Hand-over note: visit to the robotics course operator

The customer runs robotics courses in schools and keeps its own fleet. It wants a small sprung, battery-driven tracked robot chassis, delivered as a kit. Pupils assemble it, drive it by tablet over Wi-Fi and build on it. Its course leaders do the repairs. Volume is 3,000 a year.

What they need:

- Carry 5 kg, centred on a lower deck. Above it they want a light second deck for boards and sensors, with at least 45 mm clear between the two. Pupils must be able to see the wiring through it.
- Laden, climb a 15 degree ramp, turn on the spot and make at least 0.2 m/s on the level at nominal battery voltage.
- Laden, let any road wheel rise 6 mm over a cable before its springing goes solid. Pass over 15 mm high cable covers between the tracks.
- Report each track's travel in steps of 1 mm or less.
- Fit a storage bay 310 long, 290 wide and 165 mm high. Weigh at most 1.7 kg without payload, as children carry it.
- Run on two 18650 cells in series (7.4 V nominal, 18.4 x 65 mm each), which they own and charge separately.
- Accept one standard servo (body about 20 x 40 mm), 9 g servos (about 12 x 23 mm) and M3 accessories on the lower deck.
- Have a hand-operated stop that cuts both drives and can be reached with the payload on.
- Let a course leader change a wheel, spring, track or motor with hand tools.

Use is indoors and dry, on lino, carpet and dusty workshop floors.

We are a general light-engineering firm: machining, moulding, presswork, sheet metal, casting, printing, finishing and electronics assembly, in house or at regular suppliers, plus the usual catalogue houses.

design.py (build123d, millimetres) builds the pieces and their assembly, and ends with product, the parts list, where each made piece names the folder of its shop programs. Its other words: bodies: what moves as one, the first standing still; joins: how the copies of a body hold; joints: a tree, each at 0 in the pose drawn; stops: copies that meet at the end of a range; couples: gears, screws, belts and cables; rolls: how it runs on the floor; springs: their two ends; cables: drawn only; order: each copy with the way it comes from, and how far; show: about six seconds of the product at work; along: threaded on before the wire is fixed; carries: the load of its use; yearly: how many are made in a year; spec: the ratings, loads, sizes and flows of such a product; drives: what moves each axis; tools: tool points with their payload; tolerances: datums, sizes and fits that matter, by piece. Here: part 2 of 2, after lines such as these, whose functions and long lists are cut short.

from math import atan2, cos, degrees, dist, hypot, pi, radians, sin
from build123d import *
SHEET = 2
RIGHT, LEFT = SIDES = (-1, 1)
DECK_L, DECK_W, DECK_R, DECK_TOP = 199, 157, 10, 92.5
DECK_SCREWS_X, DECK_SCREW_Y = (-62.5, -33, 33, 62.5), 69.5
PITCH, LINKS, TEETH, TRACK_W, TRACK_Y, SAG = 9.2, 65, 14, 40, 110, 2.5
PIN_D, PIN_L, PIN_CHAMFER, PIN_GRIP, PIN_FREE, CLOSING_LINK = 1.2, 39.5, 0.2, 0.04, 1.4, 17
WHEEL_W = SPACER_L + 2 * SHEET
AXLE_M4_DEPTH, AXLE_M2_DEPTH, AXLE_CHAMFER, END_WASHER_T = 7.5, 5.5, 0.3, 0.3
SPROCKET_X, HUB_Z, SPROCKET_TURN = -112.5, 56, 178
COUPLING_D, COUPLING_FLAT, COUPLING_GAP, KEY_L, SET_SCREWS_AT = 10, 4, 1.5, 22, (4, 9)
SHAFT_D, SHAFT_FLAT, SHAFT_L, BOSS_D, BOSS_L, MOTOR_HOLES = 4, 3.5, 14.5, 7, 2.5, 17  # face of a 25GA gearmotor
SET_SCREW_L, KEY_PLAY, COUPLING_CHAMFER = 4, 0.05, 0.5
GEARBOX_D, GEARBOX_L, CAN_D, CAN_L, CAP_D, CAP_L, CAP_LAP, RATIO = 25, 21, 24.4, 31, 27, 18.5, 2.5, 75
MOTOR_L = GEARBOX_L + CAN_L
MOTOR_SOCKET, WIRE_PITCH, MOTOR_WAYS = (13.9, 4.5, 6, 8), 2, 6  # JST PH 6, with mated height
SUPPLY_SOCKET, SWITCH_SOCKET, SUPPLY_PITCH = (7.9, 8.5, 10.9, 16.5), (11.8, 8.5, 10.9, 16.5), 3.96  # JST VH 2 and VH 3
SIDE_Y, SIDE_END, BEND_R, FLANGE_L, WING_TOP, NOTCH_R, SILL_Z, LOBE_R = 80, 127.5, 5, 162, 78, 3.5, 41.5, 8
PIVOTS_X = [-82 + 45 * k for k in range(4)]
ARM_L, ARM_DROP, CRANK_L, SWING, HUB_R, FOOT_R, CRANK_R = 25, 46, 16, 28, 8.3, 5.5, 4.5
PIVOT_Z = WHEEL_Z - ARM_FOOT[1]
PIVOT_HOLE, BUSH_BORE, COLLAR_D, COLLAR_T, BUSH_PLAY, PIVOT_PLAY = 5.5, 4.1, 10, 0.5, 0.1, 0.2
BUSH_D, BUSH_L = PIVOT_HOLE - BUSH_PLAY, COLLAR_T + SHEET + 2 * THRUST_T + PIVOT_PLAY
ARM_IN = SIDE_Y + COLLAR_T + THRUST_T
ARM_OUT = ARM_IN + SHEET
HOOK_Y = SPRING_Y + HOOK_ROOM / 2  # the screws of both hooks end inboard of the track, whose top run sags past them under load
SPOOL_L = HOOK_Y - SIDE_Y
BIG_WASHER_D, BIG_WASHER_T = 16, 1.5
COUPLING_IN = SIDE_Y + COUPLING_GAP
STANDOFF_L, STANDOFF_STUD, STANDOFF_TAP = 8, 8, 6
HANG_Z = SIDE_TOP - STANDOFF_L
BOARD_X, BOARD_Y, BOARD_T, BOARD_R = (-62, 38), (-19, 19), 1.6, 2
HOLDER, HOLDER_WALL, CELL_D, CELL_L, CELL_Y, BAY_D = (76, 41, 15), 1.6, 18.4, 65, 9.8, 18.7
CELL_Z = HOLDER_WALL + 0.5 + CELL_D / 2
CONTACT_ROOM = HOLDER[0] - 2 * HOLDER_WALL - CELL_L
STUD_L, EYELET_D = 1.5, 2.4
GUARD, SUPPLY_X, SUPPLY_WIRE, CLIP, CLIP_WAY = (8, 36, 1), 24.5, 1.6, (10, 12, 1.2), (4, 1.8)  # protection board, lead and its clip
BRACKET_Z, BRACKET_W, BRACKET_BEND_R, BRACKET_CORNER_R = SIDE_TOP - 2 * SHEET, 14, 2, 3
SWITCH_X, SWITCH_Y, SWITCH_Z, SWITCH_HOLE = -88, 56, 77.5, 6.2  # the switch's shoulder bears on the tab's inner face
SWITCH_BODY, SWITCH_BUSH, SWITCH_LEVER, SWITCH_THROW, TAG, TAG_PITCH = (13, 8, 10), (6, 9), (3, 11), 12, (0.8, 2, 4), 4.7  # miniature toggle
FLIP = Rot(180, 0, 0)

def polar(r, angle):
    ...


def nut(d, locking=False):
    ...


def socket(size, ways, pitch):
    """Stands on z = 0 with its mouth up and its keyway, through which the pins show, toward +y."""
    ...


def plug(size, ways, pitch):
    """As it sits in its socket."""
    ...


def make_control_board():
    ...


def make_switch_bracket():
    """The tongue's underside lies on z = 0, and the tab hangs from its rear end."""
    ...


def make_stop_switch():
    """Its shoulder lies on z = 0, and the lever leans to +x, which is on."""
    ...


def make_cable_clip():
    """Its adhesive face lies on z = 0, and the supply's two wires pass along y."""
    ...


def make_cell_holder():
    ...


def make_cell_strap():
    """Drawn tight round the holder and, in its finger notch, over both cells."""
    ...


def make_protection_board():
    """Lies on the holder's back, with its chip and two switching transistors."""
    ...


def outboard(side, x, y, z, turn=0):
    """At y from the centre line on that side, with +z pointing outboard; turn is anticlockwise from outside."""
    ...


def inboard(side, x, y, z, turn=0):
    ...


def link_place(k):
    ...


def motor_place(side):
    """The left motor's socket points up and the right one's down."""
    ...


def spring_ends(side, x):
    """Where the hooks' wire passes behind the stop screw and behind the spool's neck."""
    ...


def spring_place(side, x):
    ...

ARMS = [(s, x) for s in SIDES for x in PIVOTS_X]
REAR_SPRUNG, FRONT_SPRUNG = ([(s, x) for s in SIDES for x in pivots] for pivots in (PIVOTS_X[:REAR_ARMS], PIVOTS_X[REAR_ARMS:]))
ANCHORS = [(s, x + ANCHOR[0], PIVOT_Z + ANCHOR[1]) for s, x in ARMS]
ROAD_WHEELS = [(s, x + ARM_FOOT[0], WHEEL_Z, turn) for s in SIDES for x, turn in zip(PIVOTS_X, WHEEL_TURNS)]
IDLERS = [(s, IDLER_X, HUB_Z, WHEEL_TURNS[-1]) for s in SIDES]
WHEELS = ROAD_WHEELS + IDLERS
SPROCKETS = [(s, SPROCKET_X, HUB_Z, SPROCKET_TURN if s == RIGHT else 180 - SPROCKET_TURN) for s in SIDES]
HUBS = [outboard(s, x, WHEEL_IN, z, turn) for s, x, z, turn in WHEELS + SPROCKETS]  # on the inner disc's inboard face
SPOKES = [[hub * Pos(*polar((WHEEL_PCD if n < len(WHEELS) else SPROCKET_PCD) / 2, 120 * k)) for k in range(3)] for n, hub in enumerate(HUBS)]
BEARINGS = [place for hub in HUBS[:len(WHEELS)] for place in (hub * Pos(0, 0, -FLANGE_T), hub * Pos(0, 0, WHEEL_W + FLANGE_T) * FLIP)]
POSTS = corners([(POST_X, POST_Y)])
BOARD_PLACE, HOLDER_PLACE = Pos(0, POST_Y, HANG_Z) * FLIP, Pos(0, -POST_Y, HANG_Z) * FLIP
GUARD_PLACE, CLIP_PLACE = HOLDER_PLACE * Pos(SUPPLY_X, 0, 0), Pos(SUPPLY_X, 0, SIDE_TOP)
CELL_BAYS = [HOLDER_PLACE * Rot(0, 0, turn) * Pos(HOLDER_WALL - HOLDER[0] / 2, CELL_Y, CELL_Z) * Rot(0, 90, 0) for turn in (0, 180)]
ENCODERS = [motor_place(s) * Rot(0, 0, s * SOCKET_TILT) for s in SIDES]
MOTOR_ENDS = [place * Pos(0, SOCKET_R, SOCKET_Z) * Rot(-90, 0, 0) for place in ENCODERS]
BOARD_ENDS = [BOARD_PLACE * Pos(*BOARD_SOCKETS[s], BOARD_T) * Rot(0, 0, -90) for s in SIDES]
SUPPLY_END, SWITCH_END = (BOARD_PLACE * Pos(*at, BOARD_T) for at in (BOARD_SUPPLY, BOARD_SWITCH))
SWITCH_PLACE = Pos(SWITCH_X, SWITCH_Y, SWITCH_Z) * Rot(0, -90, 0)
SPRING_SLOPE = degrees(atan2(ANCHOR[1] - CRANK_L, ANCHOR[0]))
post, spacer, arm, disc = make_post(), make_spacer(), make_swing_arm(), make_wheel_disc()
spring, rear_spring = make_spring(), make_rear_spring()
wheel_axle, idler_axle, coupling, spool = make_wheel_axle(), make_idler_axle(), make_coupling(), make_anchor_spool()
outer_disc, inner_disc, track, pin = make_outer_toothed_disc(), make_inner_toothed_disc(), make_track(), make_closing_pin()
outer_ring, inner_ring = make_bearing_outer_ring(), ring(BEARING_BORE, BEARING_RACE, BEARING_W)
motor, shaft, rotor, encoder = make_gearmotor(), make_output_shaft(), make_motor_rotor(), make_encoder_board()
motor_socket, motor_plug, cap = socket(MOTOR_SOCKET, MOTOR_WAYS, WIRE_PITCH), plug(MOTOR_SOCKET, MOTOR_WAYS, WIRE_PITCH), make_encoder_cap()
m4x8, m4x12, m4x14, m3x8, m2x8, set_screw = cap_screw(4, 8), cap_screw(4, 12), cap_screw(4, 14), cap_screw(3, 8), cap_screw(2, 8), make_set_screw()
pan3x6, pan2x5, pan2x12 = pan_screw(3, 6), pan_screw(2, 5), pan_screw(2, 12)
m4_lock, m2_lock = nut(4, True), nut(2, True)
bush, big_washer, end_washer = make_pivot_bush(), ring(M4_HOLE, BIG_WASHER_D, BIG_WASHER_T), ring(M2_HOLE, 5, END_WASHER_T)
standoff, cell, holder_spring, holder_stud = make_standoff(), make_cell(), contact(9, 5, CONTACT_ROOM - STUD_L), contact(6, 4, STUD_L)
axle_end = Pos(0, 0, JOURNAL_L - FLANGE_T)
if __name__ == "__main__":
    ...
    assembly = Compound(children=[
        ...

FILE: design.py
        *[inboard(s, x, SIDE_Y - SHEET, PIVOT_Z) * m4_lock for s, x in ARMS],  # Pivot nut
        *[inboard(s, x, ARM_IN, PIVOT_Z + CRANK_L) * m2x8 for s, x in ARMS],  # Stop screw
        *[outboard(s, x, ARM_OUT, PIVOT_Z + CRANK_L, 30 - s * SPRING_SLOPE) * m2_lock for s, x in ARMS],  # Stop nut
        *[outboard(s, x, HOOK_Y, PIVOT_Z + CRANK_L, 30 - s * SPRING_SLOPE) * m2_lock for s, x in ARMS],  # Hook nut
        *[outboard(s, x, SIDE_Y, z) * spool for s, x, z in ANCHORS],  # Anchor spool
        *[outboard(s, x, SIDE_Y + SPOOL_L, z) * pan2x12 for s, x, z in ANCHORS],  # Anchor screw
        *[inboard(s, x, SIDE_Y - SHEET, z) * m2_lock for s, x, z in ANCHORS],  # Anchor nut
        *[spring_place(s, x) * spring for s, x in FRONT_SPRUNG],  # Spring
        *[spring_place(s, x) * rear_spring for s, x in REAR_SPRUNG],  # Rear spring
        *[outboard(s, x, ARM_OUT, z) * wheel_axle for s, x, z, _ in ROAD_WHEELS],  # Wheel axle
        *[outboard(s, x, SIDE_Y, z) * idler_axle for s, x, z, _ in IDLERS],  # Idler axle
        *[inboard(s, x, ARM_IN, z) * m4x8 for s, x, z, _ in ROAD_WHEELS],  # Axle screw
        *[inboard(s, x, SIDE_Y - SHEET - BIG_WASHER_T, z) * m4x8 for s, x, z, _ in IDLERS],  # Axle screw
        *[inboard(s, x, SIDE_Y - SHEET, z) * big_washer for s, x, z, _ in IDLERS],  # Idler washer
        *[hub * Pos(0, 0, z) * disc for hub in HUBS[:len(WHEELS)] for z in (0, WHEEL_W - SHEET)],  # Wheel disc
        *[place * outer_ring for place in BEARINGS],  # Bearing outer ring
        *[place * inner_ring for place in BEARINGS],  # Bearing inner ring
        *[hub * axle_end * end_washer for hub in HUBS[:len(WHEELS)]],  # End washer
        *[hub * axle_end * Pos(0, 0, END_WASHER_T) * pan2x5 for hub in HUBS[:len(WHEELS)]],  # End screw
        *[spoke * Pos(0, 0, SHEET) * spacer for spokes in SPOKES for spoke in spokes],  # Spacer
        *[spoke * face * m3x8 for spokes in SPOKES for face in (FLIP, Pos(0, 0, WHEEL_W)) for spoke in spokes],  # Disc screw
        *[hub * inner_disc for hub in HUBS[len(WHEELS):]],  # Inner toothed disc
        *[hub * Pos(0, 0, WHEEL_W - SHEET) * outer_disc for hub in HUBS[len(WHEELS):]],  # Outer toothed disc
        *[hub * Pos(0, 0, WHEEL_W) * m4x8 for hub in HUBS[len(WHEELS):]],  # Sprocket screw
        *[outboard(s, x, COUPLING_IN, z, turn) * coupling for s, x, z, turn in SPROCKETS],  # Coupling
        *[outboard(s, x, COUPLING_IN + at, z, turn) * Rot(0, 90, 0) * Pos(0, 0, SHAFT_FLAT - SHAFT_D / 2 + SET_SCREW_L) * set_screw for s, x, z, turn in SPROCKETS for at in SET_SCREWS_AT],  # Set screw
        *[motor_place(s) * motor for s in SIDES],  # Gearmotor
        *[outboard(s, x, SIDE_Y - SHEET, z, turn) * shaft for s, x, z, turn in SPROCKETS],  # Output shaft
        *[motor_place(s) * rotor for s in SIDES],  # Motor rotor
        *[place * encoder for place in ENCODERS],  # Encoder board
        *[place * motor_socket for place in MOTOR_ENDS],  # Encoder socket
        *[place * cap for place in ENCODERS],  # Encoder cap
        *[place * motor_plug for place in MOTOR_ENDS + BOARD_ENDS],  # Motor plug
        *[motor_place(s) * Pos(0, k * MOTOR_HOLES / 2, SHEET) * pan3x6 for s in SIDES for k in (-1, 1)],  # Motor screw
        *[Pos(0, s * TRACK_Y, 0) * track for s in SIDES],  # Track
        *[Pos(0, s * TRACK_Y, 0) * link_place(CLOSING_LINK) * Rot(-90 * s, 0, 0) * pin for s in SIDES],  # Closing pin
        *[Pos(x, y, HANG_Z) * standoff for x, y in POSTS],  # Standoff
        *[Pos(x, y, HANG_Z - BOARD_T) * FLIP * pan3x6 for x, y in POSTS],  # Mounting screw
        BOARD_PLACE * make_control_board(),  # Control board-1
        *[place * motor_socket for place in BOARD_ENDS],  # Board socket
        SUPPLY_END * socket(SUPPLY_SOCKET, 2, SUPPLY_PITCH),  # Supply socket-1
        SUPPLY_END * plug(SUPPLY_SOCKET, 2, SUPPLY_PITCH),  # Supply plug-1
        SWITCH_END * socket(SWITCH_SOCKET, 3, SUPPLY_PITCH),  # Switch socket-1
        SWITCH_END * plug(SWITCH_SOCKET, 3, SUPPLY_PITCH),  # Switch plug-1
        Pos(0, 0, BRACKET_Z) * make_switch_bracket(),  # Switch bracket-1
        SWITCH_PLACE * make_stop_switch(),  # Stop switch-1
        SWITCH_PLACE * Pos(0, 0, SHEET) * nut(6),  # Switch nut-1
        HOLDER_PLACE * make_cell_holder(),  # Cell holder-1
        HOLDER_PLACE * make_cell_strap(),  # Cell strap-1
        GUARD_PLACE * make_protection_board(),  # Protection board-1
        CLIP_PLACE * make_cable_clip(),  # Cable clip-1
        *[bay * holder_spring for bay in CELL_BAYS],  # Holder spring
        *[bay * Pos(0, 0, CONTACT_ROOM + CELL_L) * FLIP * holder_stud for bay in CELL_BAYS],  # Holder stud
        *[bay * Pos(0, 0, CONTACT_ROOM - STUD_L) * cell for bay in CELL_BAYS],  # Cell
    ])


# ---------------------------------------------------------------- product
def copies(piece, count, group=1):
    """Names of the group-th set of count copies."""
    return [f"{piece}-{count * (group - 1) + k}" for k in range(1, count + 1)]


def made(piece, material, finish):
    return {piece: {"folder": piece.lower().replace(" ", "_"), "material": material, "finish": finish}}


def tapped(x, y, z0, z1, d, pitch):
    return {"male": False, "d": d, "pitch": pitch, "from": [x, y, z0], "to": [x, y, z1]}


def put(names, way, travel):
    return {"put": names if isinstance(names, list) else [names], "from": list(way), "travel": travel}


def heading(place, way=(0, 0, 1)):
    """Where an axis of that place points."""
    return list((place * Pos(way)).position - place.position)


def spring_name(n):
    arm = ARMS[n - 1]
    return f"Rear spring-{REAR_SPRUNG.index(arm) + 1}" if arm in REAR_SPRUNG else f"Spring-{FRONT_SPRUNG.index(arm) + 1}"


def wheel_name(n):
    side = SIDE_NAMES[WHEELS[n - 1][0]]
    return f"{side} road wheel {(n - 1) % len(PIVOTS_X) + 1}" if n <= len(ARMS) else f"{side} idler"


SIDE_NAMES = {RIGHT: "right", LEFT: "left"}
PLATES = {RIGHT: "Right side plate-1", LEFT: "Left side plate-1"}
GEARMOTOR = "25GA-370 DC motor 9 V 1.2 A with 75:1 spur gearbox and Hall encoder, 150 rpm"
BEARING = "flanged ball bearing MF74ZZ 4 x 7 x 2.5"
CELL_HOLDER = "holder for two 18650 cells in series, with 2S 8 A protection board, thermistor and leads"
MOTOR_PARTS = ["Gearmotor", "Output shaft", "Motor rotor", "Encoder board", "Encoder socket", "Encoder cap"]
ALUMINIUM, HARD_ALUMINIUM, SILVER = "aluminium 5052-H32", "aluminium 6061-T6", "anodised aluminium"
Z_UP, Z_DOWN = (0, 0, 1), (0, 0, -1)

pieces = {
    **made("Main deck", ALUMINIUM, SILVER), **made("Right side plate", ALUMINIUM, SILVER), **made("Left side plate", ALUMINIUM, SILVER),
    **made("Upper deck", "acrylic", "clear"), **made("Post", "brass C360", "brass"), **made("Spacer", "brass C360", "brass"),
    **made("Swing arm", HARD_ALUMINIUM, SILVER), **made("Spring", "spring steel", "zinc steel"), **made("Wheel disc", ALUMINIUM, SILVER),
    **made("Wheel axle", "stainless steel 303", "stainless steel"), **made("Idler axle", "stainless steel 303", "stainless steel"),
    **made("Inner toothed disc", ALUMINIUM, SILVER), **made("Outer toothed disc", ALUMINIUM, SILVER), **made("Coupling", HARD_ALUMINIUM, "aluminium"),
    **made("Pivot bush", "free-cutting steel 11SMnPb30", "nickel"), **made("Anchor spool", "brass C360", "nickel"),
    **made("Rear spring", "spring steel", "blackened steel"), **made("Switch bracket", ALUMINIUM, SILVER),
    **made("Closing pin", "stainless steel 304", "stainless steel"), **made("Control board", "FR4", "black plastic"),
    "Track": {"bought": "plastic track chain 40 wide, 65 acetal links of 9.2 pitch on steel pins", "material": "acetal (POM)", "finish": "black plastic", "grams": 115},
    **{name: {"bought": size, "finish": "stainless steel"} for name, size in {
        "Deck screw": "ISO4762 M4x12", "Axle screw": "ISO4762 M4x8", "Sprocket screw": "ISO4762 M4x8", "Pivot screw": "ISO4762 M4x14",
        "Disc screw": "ISO4762 M3x8", "Stop screw": "ISO4762 M2x8", "Set screw": "ISO4026 M3x4",
        "Upper deck screw": "ISO7045 M3x6", "Motor screw": "ISO7045 M3x6", "Mounting screw": "ISO7045 M3x6", "End screw": "ISO7045 M2x5", "Anchor screw": "ISO7045 M2x12",
        "Deck nut": "ISO10511 M4", "Pivot nut": "ISO10511 M4", "Stop nut": "ISO10511 M2", "Anchor nut": "ISO10511 M2", "Hook nut": "ISO10511 M2",
        "End washer": "ISO7089 M2", "Pivot washer": "ISO7089 M4", "Switch nut": "ISO4035 M6x0.75"}.items()},
    "Thrust washer": {"bought": "PTFE washer 5.5 x 10 x 0.5, skived to within 0.03", "material": "PTFE", "finish": "white plastic", "grams": 0.06},
    "Idler washer": {"bought": "penny washer 4.3 x 16 x 1.5", "material": "stainless steel", "finish": "stainless steel", "grams": 2.2},
    "Bearing outer ring": {"bought": BEARING, "material": "steel", "finish": "steel", "grams": 0.25},
    "Bearing inner ring": {"bought": BEARING, "material": "steel", "finish": "steel", "grams": 0.15},
    "Gearmotor": {"bought": GEARMOTOR, "material": "steel", "finish": "zinc steel", "grams": 68,
                  "threads": [tapped(0, k * MOTOR_HOLES / 2, 0, -5, 3, 0.5) for k in (-1, 1)]},
    "Output shaft": {"bought": GEARMOTOR, "material": "steel", "finish": "steel", "grams": 6},
    "Motor rotor": {"bought": GEARMOTOR, "material": "steel", "finish": "copper", "grams": 21},
    "Encoder board": {"bought": GEARMOTOR, "material": "FR4", "finish": "green plastic", "grams": 2},
    "Encoder socket": {"bought": GEARMOTOR, "material": "PA6", "finish": "white plastic", "grams": 0.5},
    "Encoder cap": {"bought": GEARMOTOR, "material": "ABS", "finish": "black plastic", "grams": 2.5},
    "Motor plug": {"bought": "JST PHR-6 plug of the motor lead", "material": "PA6", "finish": "white plastic", "grams": 0.5},
    "Board socket": {"bought": "JST B6B-PH-K socket", "material": "PA6", "finish": "white plastic", "grams": 0.5},
    "Supply socket": {"bought": "JST B2P-VH socket 10 A", "material": "PA6", "finish": "white plastic", "grams": 0.8},
    "Supply plug": {"bought": "JST VHR-2N plug 10 A of the holder's lead", "material": "PA6", "finish": "white plastic", "grams": 0.8},
    "Switch socket": {"bought": "JST B3P-VH socket 10 A", "material": "PA6", "finish": "white plastic", "grams": 1.2},
    "Switch plug": {"bought": "JST VHR-3N plug 10 A of the switch's lead", "material": "PA6", "finish": "white plastic", "grams": 1.2},
    "Stop switch": {"bought": "miniature toggle switch, on-off, 5 A 28 V DC", "material": "steel", "finish": "nickel", "grams": 4,
                    "threads": [{**tapped(0, 0, SWITCH_BUSH[1], 0, SWITCH_BUSH[0], 0.75), "male": True}]},
    "Cell strap": {"bought": "hook-and-loop strap 12 x 150", "material": "fabric", "finish": "black fabric", "flexible": True, "grams": 1},
    "Standoff": {"bought": "brass hexagon standoff M3, male-female, 8 + 8", "material": "brass", "finish": "brass", "grams": 1.5,
                 "threads": [tapped(0, 0, 0, STANDOFF_TAP, 3, 0.5), {**tapped(0, 0, STANDOFF_L, STANDOFF_L + STANDOFF_STUD, 3, 0.5), "male": True}]},
    "Cable clip": {"bought": "self-adhesive cable clip 10 x 12", "material": "PA6", "finish": "white plastic", "grams": 0.3},
    "Cell holder": {"bought": CELL_HOLDER, "material": "ABS", "finish": "black plastic", "grams": 12},
    "Protection board": {"bought": CELL_HOLDER, "material": "FR4", "finish": "green plastic", "grams": 1},
    "Holder spring": {"bought": CELL_HOLDER, "material": "spring steel", "finish": "nickel", "grams": 0.4},
    "Holder stud": {"bought": CELL_HOLDER, "material": "brass", "finish": "nickel", "grams": 0.3},
    "Cell": {"bought": "CELL 18650", "grams": 45},
}

bodies, joints, joins, stops, couples, springs, drives, order = {"frame": []}, [], [], [], [], [], [], []

for n, (s, x, z, _) in enumerate(WHEELS, 1):
    on_arm = n <= len(ARMS)
    name = wheel_name(n)
    carrier = name.replace("road wheel", "arm") if on_arm else "frame"
    axle_name = f"Wheel axle-{n}" if on_arm else f"Idler axle-{n - len(ARMS)}"
    out, back = (0, s, 0), (0, -s, 0)
    discs, outer_rings, inner_rings = (copies(piece, 2, n) for piece in ("Wheel disc", "Bearing outer ring", "Bearing inner ring"))
    screws = copies("Disc screw", 6, n)
    bodies[name] = [*discs, *outer_rings, *copies("Spacer", 3, n), *screws]
    joins += [[r, d, "press"] for r, d in zip(outer_rings, discs)]  # a light press; shoulder and end washer keep the flanges in
    if on_arm:
        pivot = ARMS[n - 1][1]
        bodies[carrier] = [axle_name, *inner_rings, *[f"{piece}-{n}" for piece in ("Swing arm", "Axle screw", "End washer", "End screw", "Stop screw", "Stop nut", "Hook nut")]]
        joints.append({"name": carrier, "type": "hinge", "on": "frame", "moves": carrier, "at": [pivot, s * ARM_IN, PIVOT_Z], "axis": [0, -1, 0], "range": [0, SWING]})
        stops += [{"joint": carrier, "at": at, "between": [f"Stop screw-{n}", PLATES[s]]} for at in (0, SWING)]
        hook, anchor = spring_ends(s, pivot)
        springs.append({"copy": spring_name(n), "from": [carrier, list(hook)], "to": ["frame", list(anchor)]})
        joins.append([f"Pivot bush-{n}", PLATES[s], "press"])
        order += [{"group": f"pivot screw {n}", "steps": [{"put": [f"Pivot screw-{n}"]}, put(f"Pivot washer-{n}", back, 20)]},
                  {"group": f"anchor {n}", "steps": [{"put": [f"Anchor spool-{n}"]}, put(spring_name(n), out, 8), put(f"Anchor screw-{n}", out, 15)]}]
    joints.append({"name": name, "type": "hinge", "on": carrier, "moves": name, "at": [x, s * TRACK_Y, z], "axis": [0, 1, 0]})
    order.append({"group": f"{name} face", "steps": [{"put": [discs[1]]}, put([outer_rings[1], inner_rings[1]], out, 10)]})
    order.append({"group": name, "steps": [  # the axle lines up both bearings before the outer disc is screwed fast
        {"put": [discs[0]]}, put([outer_rings[0], inner_rings[0]], back, 10), put(copies("Spacer", 3, n), out, 10), put(screws[:3], back, 15),
        put(axle_name, back, 35), put(f"@{name} face", out, 10), put(f"End washer-{n}", out, 10), put(f"End screw-{n}", out, 12), put(screws[3:], out, 15),
        *([put(f"Swing arm-{n}", back, 10), put(f"Axle screw-{n}", back, 15), put(f"Stop screw-{n}", back, 15), put(f"Stop nut-{n}", out, 12)] if on_arm else [])]})


def past_lever(name, way, straight):
    """Along the stop switch's bush, and then along its leaning lever."""
    along, across = polar(way * (SWITCH_LEVER[1] + 3), SWITCH_THROW)
    return {"put": [name], "path": [heading(SWITCH_PLACE, (0, 0, way * straight)), heading(SWITCH_PLACE, (across, 0, along))]}


def hang_arm(n):
    """One arm at a time goes on its greased bush and is screwed fast; then its spring, which hangs on the anchor, is hooked on."""
    side = ARMS[n - 1][0]
    out, back, (inner, outer) = (0, side, 0), (0, -side, 0), copies("Thrust washer", 2, n)
    return [put(inner, out, 10), put(f"@{wheel_name(n)}", out, 15), put(outer, out, 10), put(f"@pivot screw {n}", out, 20), put(f"Pivot nut-{n}", back, 15),
            put(f"@anchor {n}", out, 15), put(f"Anchor nut-{n}", back, 10), put(f"Hook nut-{n}", out, 10)]


for n, s in enumerate(SIDES, 1):
    side, out, back = SIDE_NAMES[s], (0, s, 0), (0, -s, 0)
    sprocket, hub = f"{side} sprocket", len(WHEELS) + n
    screws, set_screws = copies("Disc screw", 6, hub), copies("Set screw", 2, n)
    bodies[sprocket] = [*[f"{piece}-{n}" for piece in ("Output shaft", "Coupling", "Inner toothed disc", "Outer toothed disc", "Sprocket screw")], *copies("Spacer", 3, hub), *screws, *set_screws]
    bodies[f"{side} rotor"] = [f"Motor rotor-{n}"]
    joints += [{"name": name, "type": "hinge", "on": "frame", "moves": name, "at": [SPROCKET_X, s * y, HUB_Z], "axis": [0, 1, 0]}
               for name, y in ((sprocket, SIDE_Y), (f"{side} rotor", SIDE_Y - MOTOR_L))]
    couples.append({"follows": f"{side} rotor", "drive": sprocket, "ratio": RATIO, "between": [f"Motor rotor-{n}", f"Output shaft-{n}"], "unit": True})
    # The gearmotor would stall at 0.93 N m; its driver's limit of 1.8 A gives the peak.
    # The speed is that at 9 V; on the two cells it is 740 to 840 degrees a second
    drives.append({"joint": sprocket, "by": [f"Gearmotor-{n}", f"Output shaft-{n}"], "rated": 0.29, "peak": 0.41, "speed": 900, "brake": False})
    wheels = [*range(len(PIVOTS_X) * (n - 1) + 1, len(PIVOTS_X) * n + 1), len(ARMS) + n]
    rows = [(f"Wheel disc-{2 * k}", f"Outer toothed disc-{n}") for k in wheels[:-1]] + [(f"Wheel disc-{2 * wheels[-1] - 1}", f"Inner toothed disc-{n}")]
    couples += [{"follows": wheel_name(k), "drive": sprocket, "between": list(row), "belt": f"Track-{n}"} for k, row in zip(wheels, rows)]
    joins += [[f"Closing pin-{n}", f"Track-{n}", "press"], [f"Board socket-{n}", "Control board-1", "solder"],
              [f"Motor plug-{n}", f"Encoder socket-{n}", "press"], [f"Motor plug-{n + 2}", f"Board socket-{n}", "press"]]
    arms = wheels[:-1]
    each = lambda piece: [f"{piece}-{k}" for k in arms]
    order.append({"group": sprocket, "steps": [
        {"put": [f"Coupling-{n}"]}, put(f"Inner toothed disc-{n}", out, 30), put(copies("Spacer", 3, hub), out, 25), put(screws[:3], back, 15),
        put(f"Outer toothed disc-{n}", out, 10), put([*screws[3:], f"Sprocket screw-{n}"], out, 15)]})
    order.append({"group": f"{side} side", "steps": [
        {"put": [PLATES[s]]}, put([f"{piece}-{n}" for piece in MOTOR_PARTS], back, 25), put(copies("Motor screw", 2, n), out, 15),
        put(f"@{sprocket}", out, 20), put(set_screws, heading(HUBS[hub - 1], (1, 0, 0)), 10),
        put(each("Pivot bush"), out, 10), *[step for k in arms for step in hang_arm(k)],
        put(f"@{side} idler", out, 15), put(f"Idler washer-{n}", back, 10), put(f"Axle screw-{len(ARMS) + n}", back, 15)]})

# Screws in tapped holes take medium threadlocker, except at the acrylic and the cell holder, and the arms' pivots take lithium grease
order += [
    {"group": "board", "steps": [{"put": ["Control board-1"]}, put([*copies("Board socket", 2), "Supply socket-1", "Switch socket-1"], Z_DOWN, 10)]},
    {"group": "stop", "steps": [{"put": ["Switch bracket-1"]}, past_lever("Stop switch-1", -1, SWITCH_BUSH[1]), past_lever("Switch nut-1", 1, SWITCH_BUSH[1] - SHEET)]},
    {"put": ["Main deck-1"]}, put("@right side", Z_DOWN, 20), put("@left side", Z_DOWN, 20),
    put(copies("Deck screw", 8), Z_UP, 15), put("@stop", Z_DOWN, 10), put(copies("Deck nut", 8), Z_DOWN, 8),
    put(copies("Standoff", 4), Z_DOWN, 15), put(copies("Post", 4), Z_UP, 15), put("Cable clip-1", Z_DOWN, 10), put("@board", Z_DOWN, 8),
    put(["Cell holder-1", "Protection board-1", *copies("Holder spring", 2), *copies("Holder stud", 2)], Z_DOWN, 20),
    put(copies("Mounting screw", 4), Z_DOWN, 25), put(copies("Cell", 2), Z_DOWN, 25), {"put": ["Cell strap-1"], "in_place": "tied"},
    *[put(f"Motor plug-{n}", heading(place), 10) for n, place in enumerate(MOTOR_ENDS + BOARD_ENDS, 1)], put(["Switch plug-1", "Supply plug-1"], Z_DOWN, 12),
    {"put": copies("Track", 2), "in_place": "wound"}, *[put(f"Closing pin-{n}", (0, s, 0), 45) for n, s in enumerate(SIDES, 1)],
    put("Upper deck-1", Z_UP, 15), put(copies("Upper deck screw", 4), Z_UP, 15)]
joins += [["Supply socket-1", "Control board-1", "solder"], ["Protection board-1", "Cell holder-1", "glue"], ["Cable clip-1", "Main deck-1", "glue"],
          ["Switch socket-1", "Control board-1", "solder"], ["Cell strap-1", "Cell holder-1", "tie"],
          ["Supply plug-1", "Supply socket-1", "press"], ["Switch plug-1", "Switch socket-1", "press"],  # both also have a latch
          *[[c, "Cell holder-1", "snap"] for c in copies("Cell", 2)]]


def on(place, x=0, y=0, z=0, way=(0, 0, 1)):
    """A point of a cable and its direction, both given in that place's coordinates."""
    return ["frame", list((place * Pos(x, y, z)).position), heading(place, way)]


def motor_wire(n, k, colour):
    """Wire k of the lead from motor n to the board; the six run side by side."""
    x, top = (k - 2.5) * WIRE_PITCH, MOTOR_SOCKET[3]
    under = BOARD_ENDS[n] * Pos(x, 0, top + 11)
    return {"d": 1.2, "finish": f"{colour} plastic", "through": [
        on(MOTOR_ENDS[n], x, z=top), on(MOTOR_ENDS[n], x, z=top + 0.5),
        ["frame", list(Vector(LEAD_BENDS[n]) + Vector(0.5 * x, -0.85 * x, 0)), list(LEAD_WAYS[n])],
        on(under, y=-9, way=(0, 1, 0)), on(BOARD_ENDS[n], x, z=top + 2, way=Z_DOWN), on(BOARD_ENDS[n], x, z=top, way=Z_DOWN)]}


def cell_wire(bay, z, way, end, colour):
    """From a contact round the holder's end wall (end = 1: the front one) to the protection board."""
    start = on(bay, z=z, way=way)
    (x, y, _), back = start[1], HANG_Z + GUARD[2] + SUPPLY_WIRE / 2
    return {"d": SUPPLY_WIRE, "finish": f"{colour} plastic", "through": [
        start, ["frame", [x + end * 8, y, (HANG_Z - CELL_Z + back) / 2], list(Z_UP)], ["frame", [x, y, back], [-end, 0, 0]],
        ["frame", [SUPPLY_X + end * (GUARD[0] / 2 - 1), y, back], [-end, 0, 0]]]}


def supply_wire(k, colour):
    """From the protection board through the clip to way k (-1 or 1) of the supply plug."""
    x, top, plug_x = k * CLIP_WAY[0] / 4, SUPPLY_SOCKET[3], k * SUPPLY_PITCH / 2
    return {"d": SUPPLY_WIRE, "finish": f"{colour} plastic", "through": [
        on(GUARD_PLACE, x, 1 - GUARD[1] / 2, -GUARD[2] - SUPPLY_WIRE / 2, (0, -1, 0)),
        *[on(CLIP_PLACE, x, y, -CLIP[2] - CLIP_WAY[1] / 2, (0, 1, 0)) for y in (-CLIP[1] / 2, CLIP[1] / 2)],
        on(SUPPLY_END, plug_x - 6, 24, top - 2, (0, -1, 1)), on(SUPPLY_END, plug_x - 1, 7, top + 7.5, (0.3, -1, 0)),
        on(SUPPLY_END, plug_x, z=top, way=Z_DOWN)]}


def switch_wire(k):
    """From a tag of the stop switch, outboard of the motor plugs, to an outer way (k = -1 or 1) of the switch plug."""
    tag, plug_x, top = (k - 1) * TAG_PITCH / 2, k * SUPPLY_PITCH, SWITCH_SOCKET[3]
    return {"d": SUPPLY_WIRE, "finish": "red plastic", "through": [
        on(SWITCH_PLACE, tag, z=-SWITCH_BODY[2] - TAG[2], way=Z_DOWN), ["frame", [BOARD_X[0] + 6, DECK_SCREW_Y - 3, SWITCH_Z - 2 + tag], [1, 0.4, -0.2]],
        on(SWITCH_END, plug_x - 9, -8 - k, top + 7, (1, 0.5, 0.2)), on(SWITCH_END, plug_x, z=top, way=Z_DOWN)]}


LEAD_COLOURS = ["black", "red", "white", "yellow", "orange", "green"]
LEAD_BENDS, LEAD_WAYS = [(-99, -5, 34), (-96, 32, 81)], [(0.6, 1, 0.35), (1, 0.9, -0.4)]
BAY_FOOT, BAY_HEAD = -HOLDER_WALL, HOLDER[0] - HOLDER_WALL

# Supply and control:
#   VBAT, 7.4 V (8.4 V full), 4 A: two 18650 cells in series -> the holder's 8 A protection board -> red and black lead -> VH plug J1 -> 4 A fuse F1.
#   VM, 7.4 V, 4 A: from F1 through VH plug J5, two red wires and the 5 A stop switch, whose lever stands out under the deck's rear edge.
#   Pushed down, its contact cuts both drives and the logic.
#   +3V3, 0.5 A: step-down converter U3 from VM, for the Wi-Fi controller U4 and both encoders.
#   Right motor: gate driver U1 -> H-bridge Q1 to Q4 (5 A) -> J2 -> black and red of its lead. Left motor: U2 -> Q5 to Q8 -> J3.
#   Each driver, a DRV8701, makes the dead time, cuts out on a short, and chops its motor's current by a shunt at 1.8 A,
#   within the 2 A of the six-way plugs. Both at the limit and the logic draw 3.9 A at most.
#   Braking is by shorting the motor. U4 stops a drive whose encoder stands for a second, and both when the signal is lost or the cells are low.
#   Encoders: white +3V3, yellow ground, orange and green to four inputs of U4, in the same six-way leads.
cables = [*[motor_wire(n, k, colour) for n in range(2) for k, colour in enumerate(LEAD_COLOURS)],
          supply_wire(-1, "red"), supply_wire(1, "black"), switch_wire(-1), switch_wire(1),
          cell_wire(CELL_BAYS[0], BAY_HEAD, Z_UP, 1, "red"), cell_wire(CELL_BAYS[1], BAY_FOOT, Z_DOWN, 1, "black"),
          cell_wire(CELL_BAYS[1], BAY_HEAD, Z_UP, -1, "white"),  # the tap between the cells
          {"d": SUPPLY_WIRE, "finish": "black plastic", "through": [on(CELL_BAYS[0], z=BAY_FOOT, way=Z_DOWN), on(HOLDER_PLACE, -HOLDER[0] / 2 - CELL_Y, 0, CELL_Z, (0, -1, 0)),
                                                            on(CELL_BAYS[1], z=BAY_HEAD, way=Z_DOWN)]}]  # joins the cells in series


def drive(turn, bump=None, seconds=0.6):
    move = {f"{side} sprocket": turn for side in SIDE_NAMES.values()}
    move.update({f"{side} arm {k + 1}": SWING * (k + 1 == bump) for side in SIDE_NAMES.values() for k in range(len(PIVOTS_X))})
    return {"move": move, "seconds": seconds, "steady": True}


PAYLOAD_KG = 5  # turns the arms 7 to 11 degrees, a third of their swing; they meet their stops at 12
product = {
    "name": "TS100 sprung tank chassis",
    "yearly": 3000,
    "pieces": pieces, "bodies": bodies, "joins": joins, "joints": joints, "stops": stops, "couples": couples, "springs": springs,
    "drives": drives, "cables": cables, "order": order,
    # The bush's length from its collar sets the arm's end play
    "tolerances": {"Pivot bush": {"datums": [[(COLLAR_D + BUSH_D) / 4, 0, COLLAR_T]], "features": [{"at": [(BUSH_BORE + BUSH_D) / 4, 0, BUSH_L], "place": 0.02}]}},
    "rolls": {"along": [1, 0, 0], "wheels": [["right road wheel 2", "Wheel disc-4"]], "driven_by": "right road wheel 2"},
    "tools": [{"on": "Main deck-1", "at": [0, 0, DECK_TOP], "payload_kg": PAYLOAD_KG}],
    "carries": [{"on": ["Main deck-1"], "newtons": 10 * PAYLOAD_KG}],
    "show": [drive(240, seconds=1), *[drive(360 + 120 * k, len(PIVOTS_X) - k) for k in range(len(PIVOTS_X))], drive(840), drive(0, seconds=2)],
    "spec": {"size": [275, 255, None], "grams": 1400, "volts": 7.4},
}
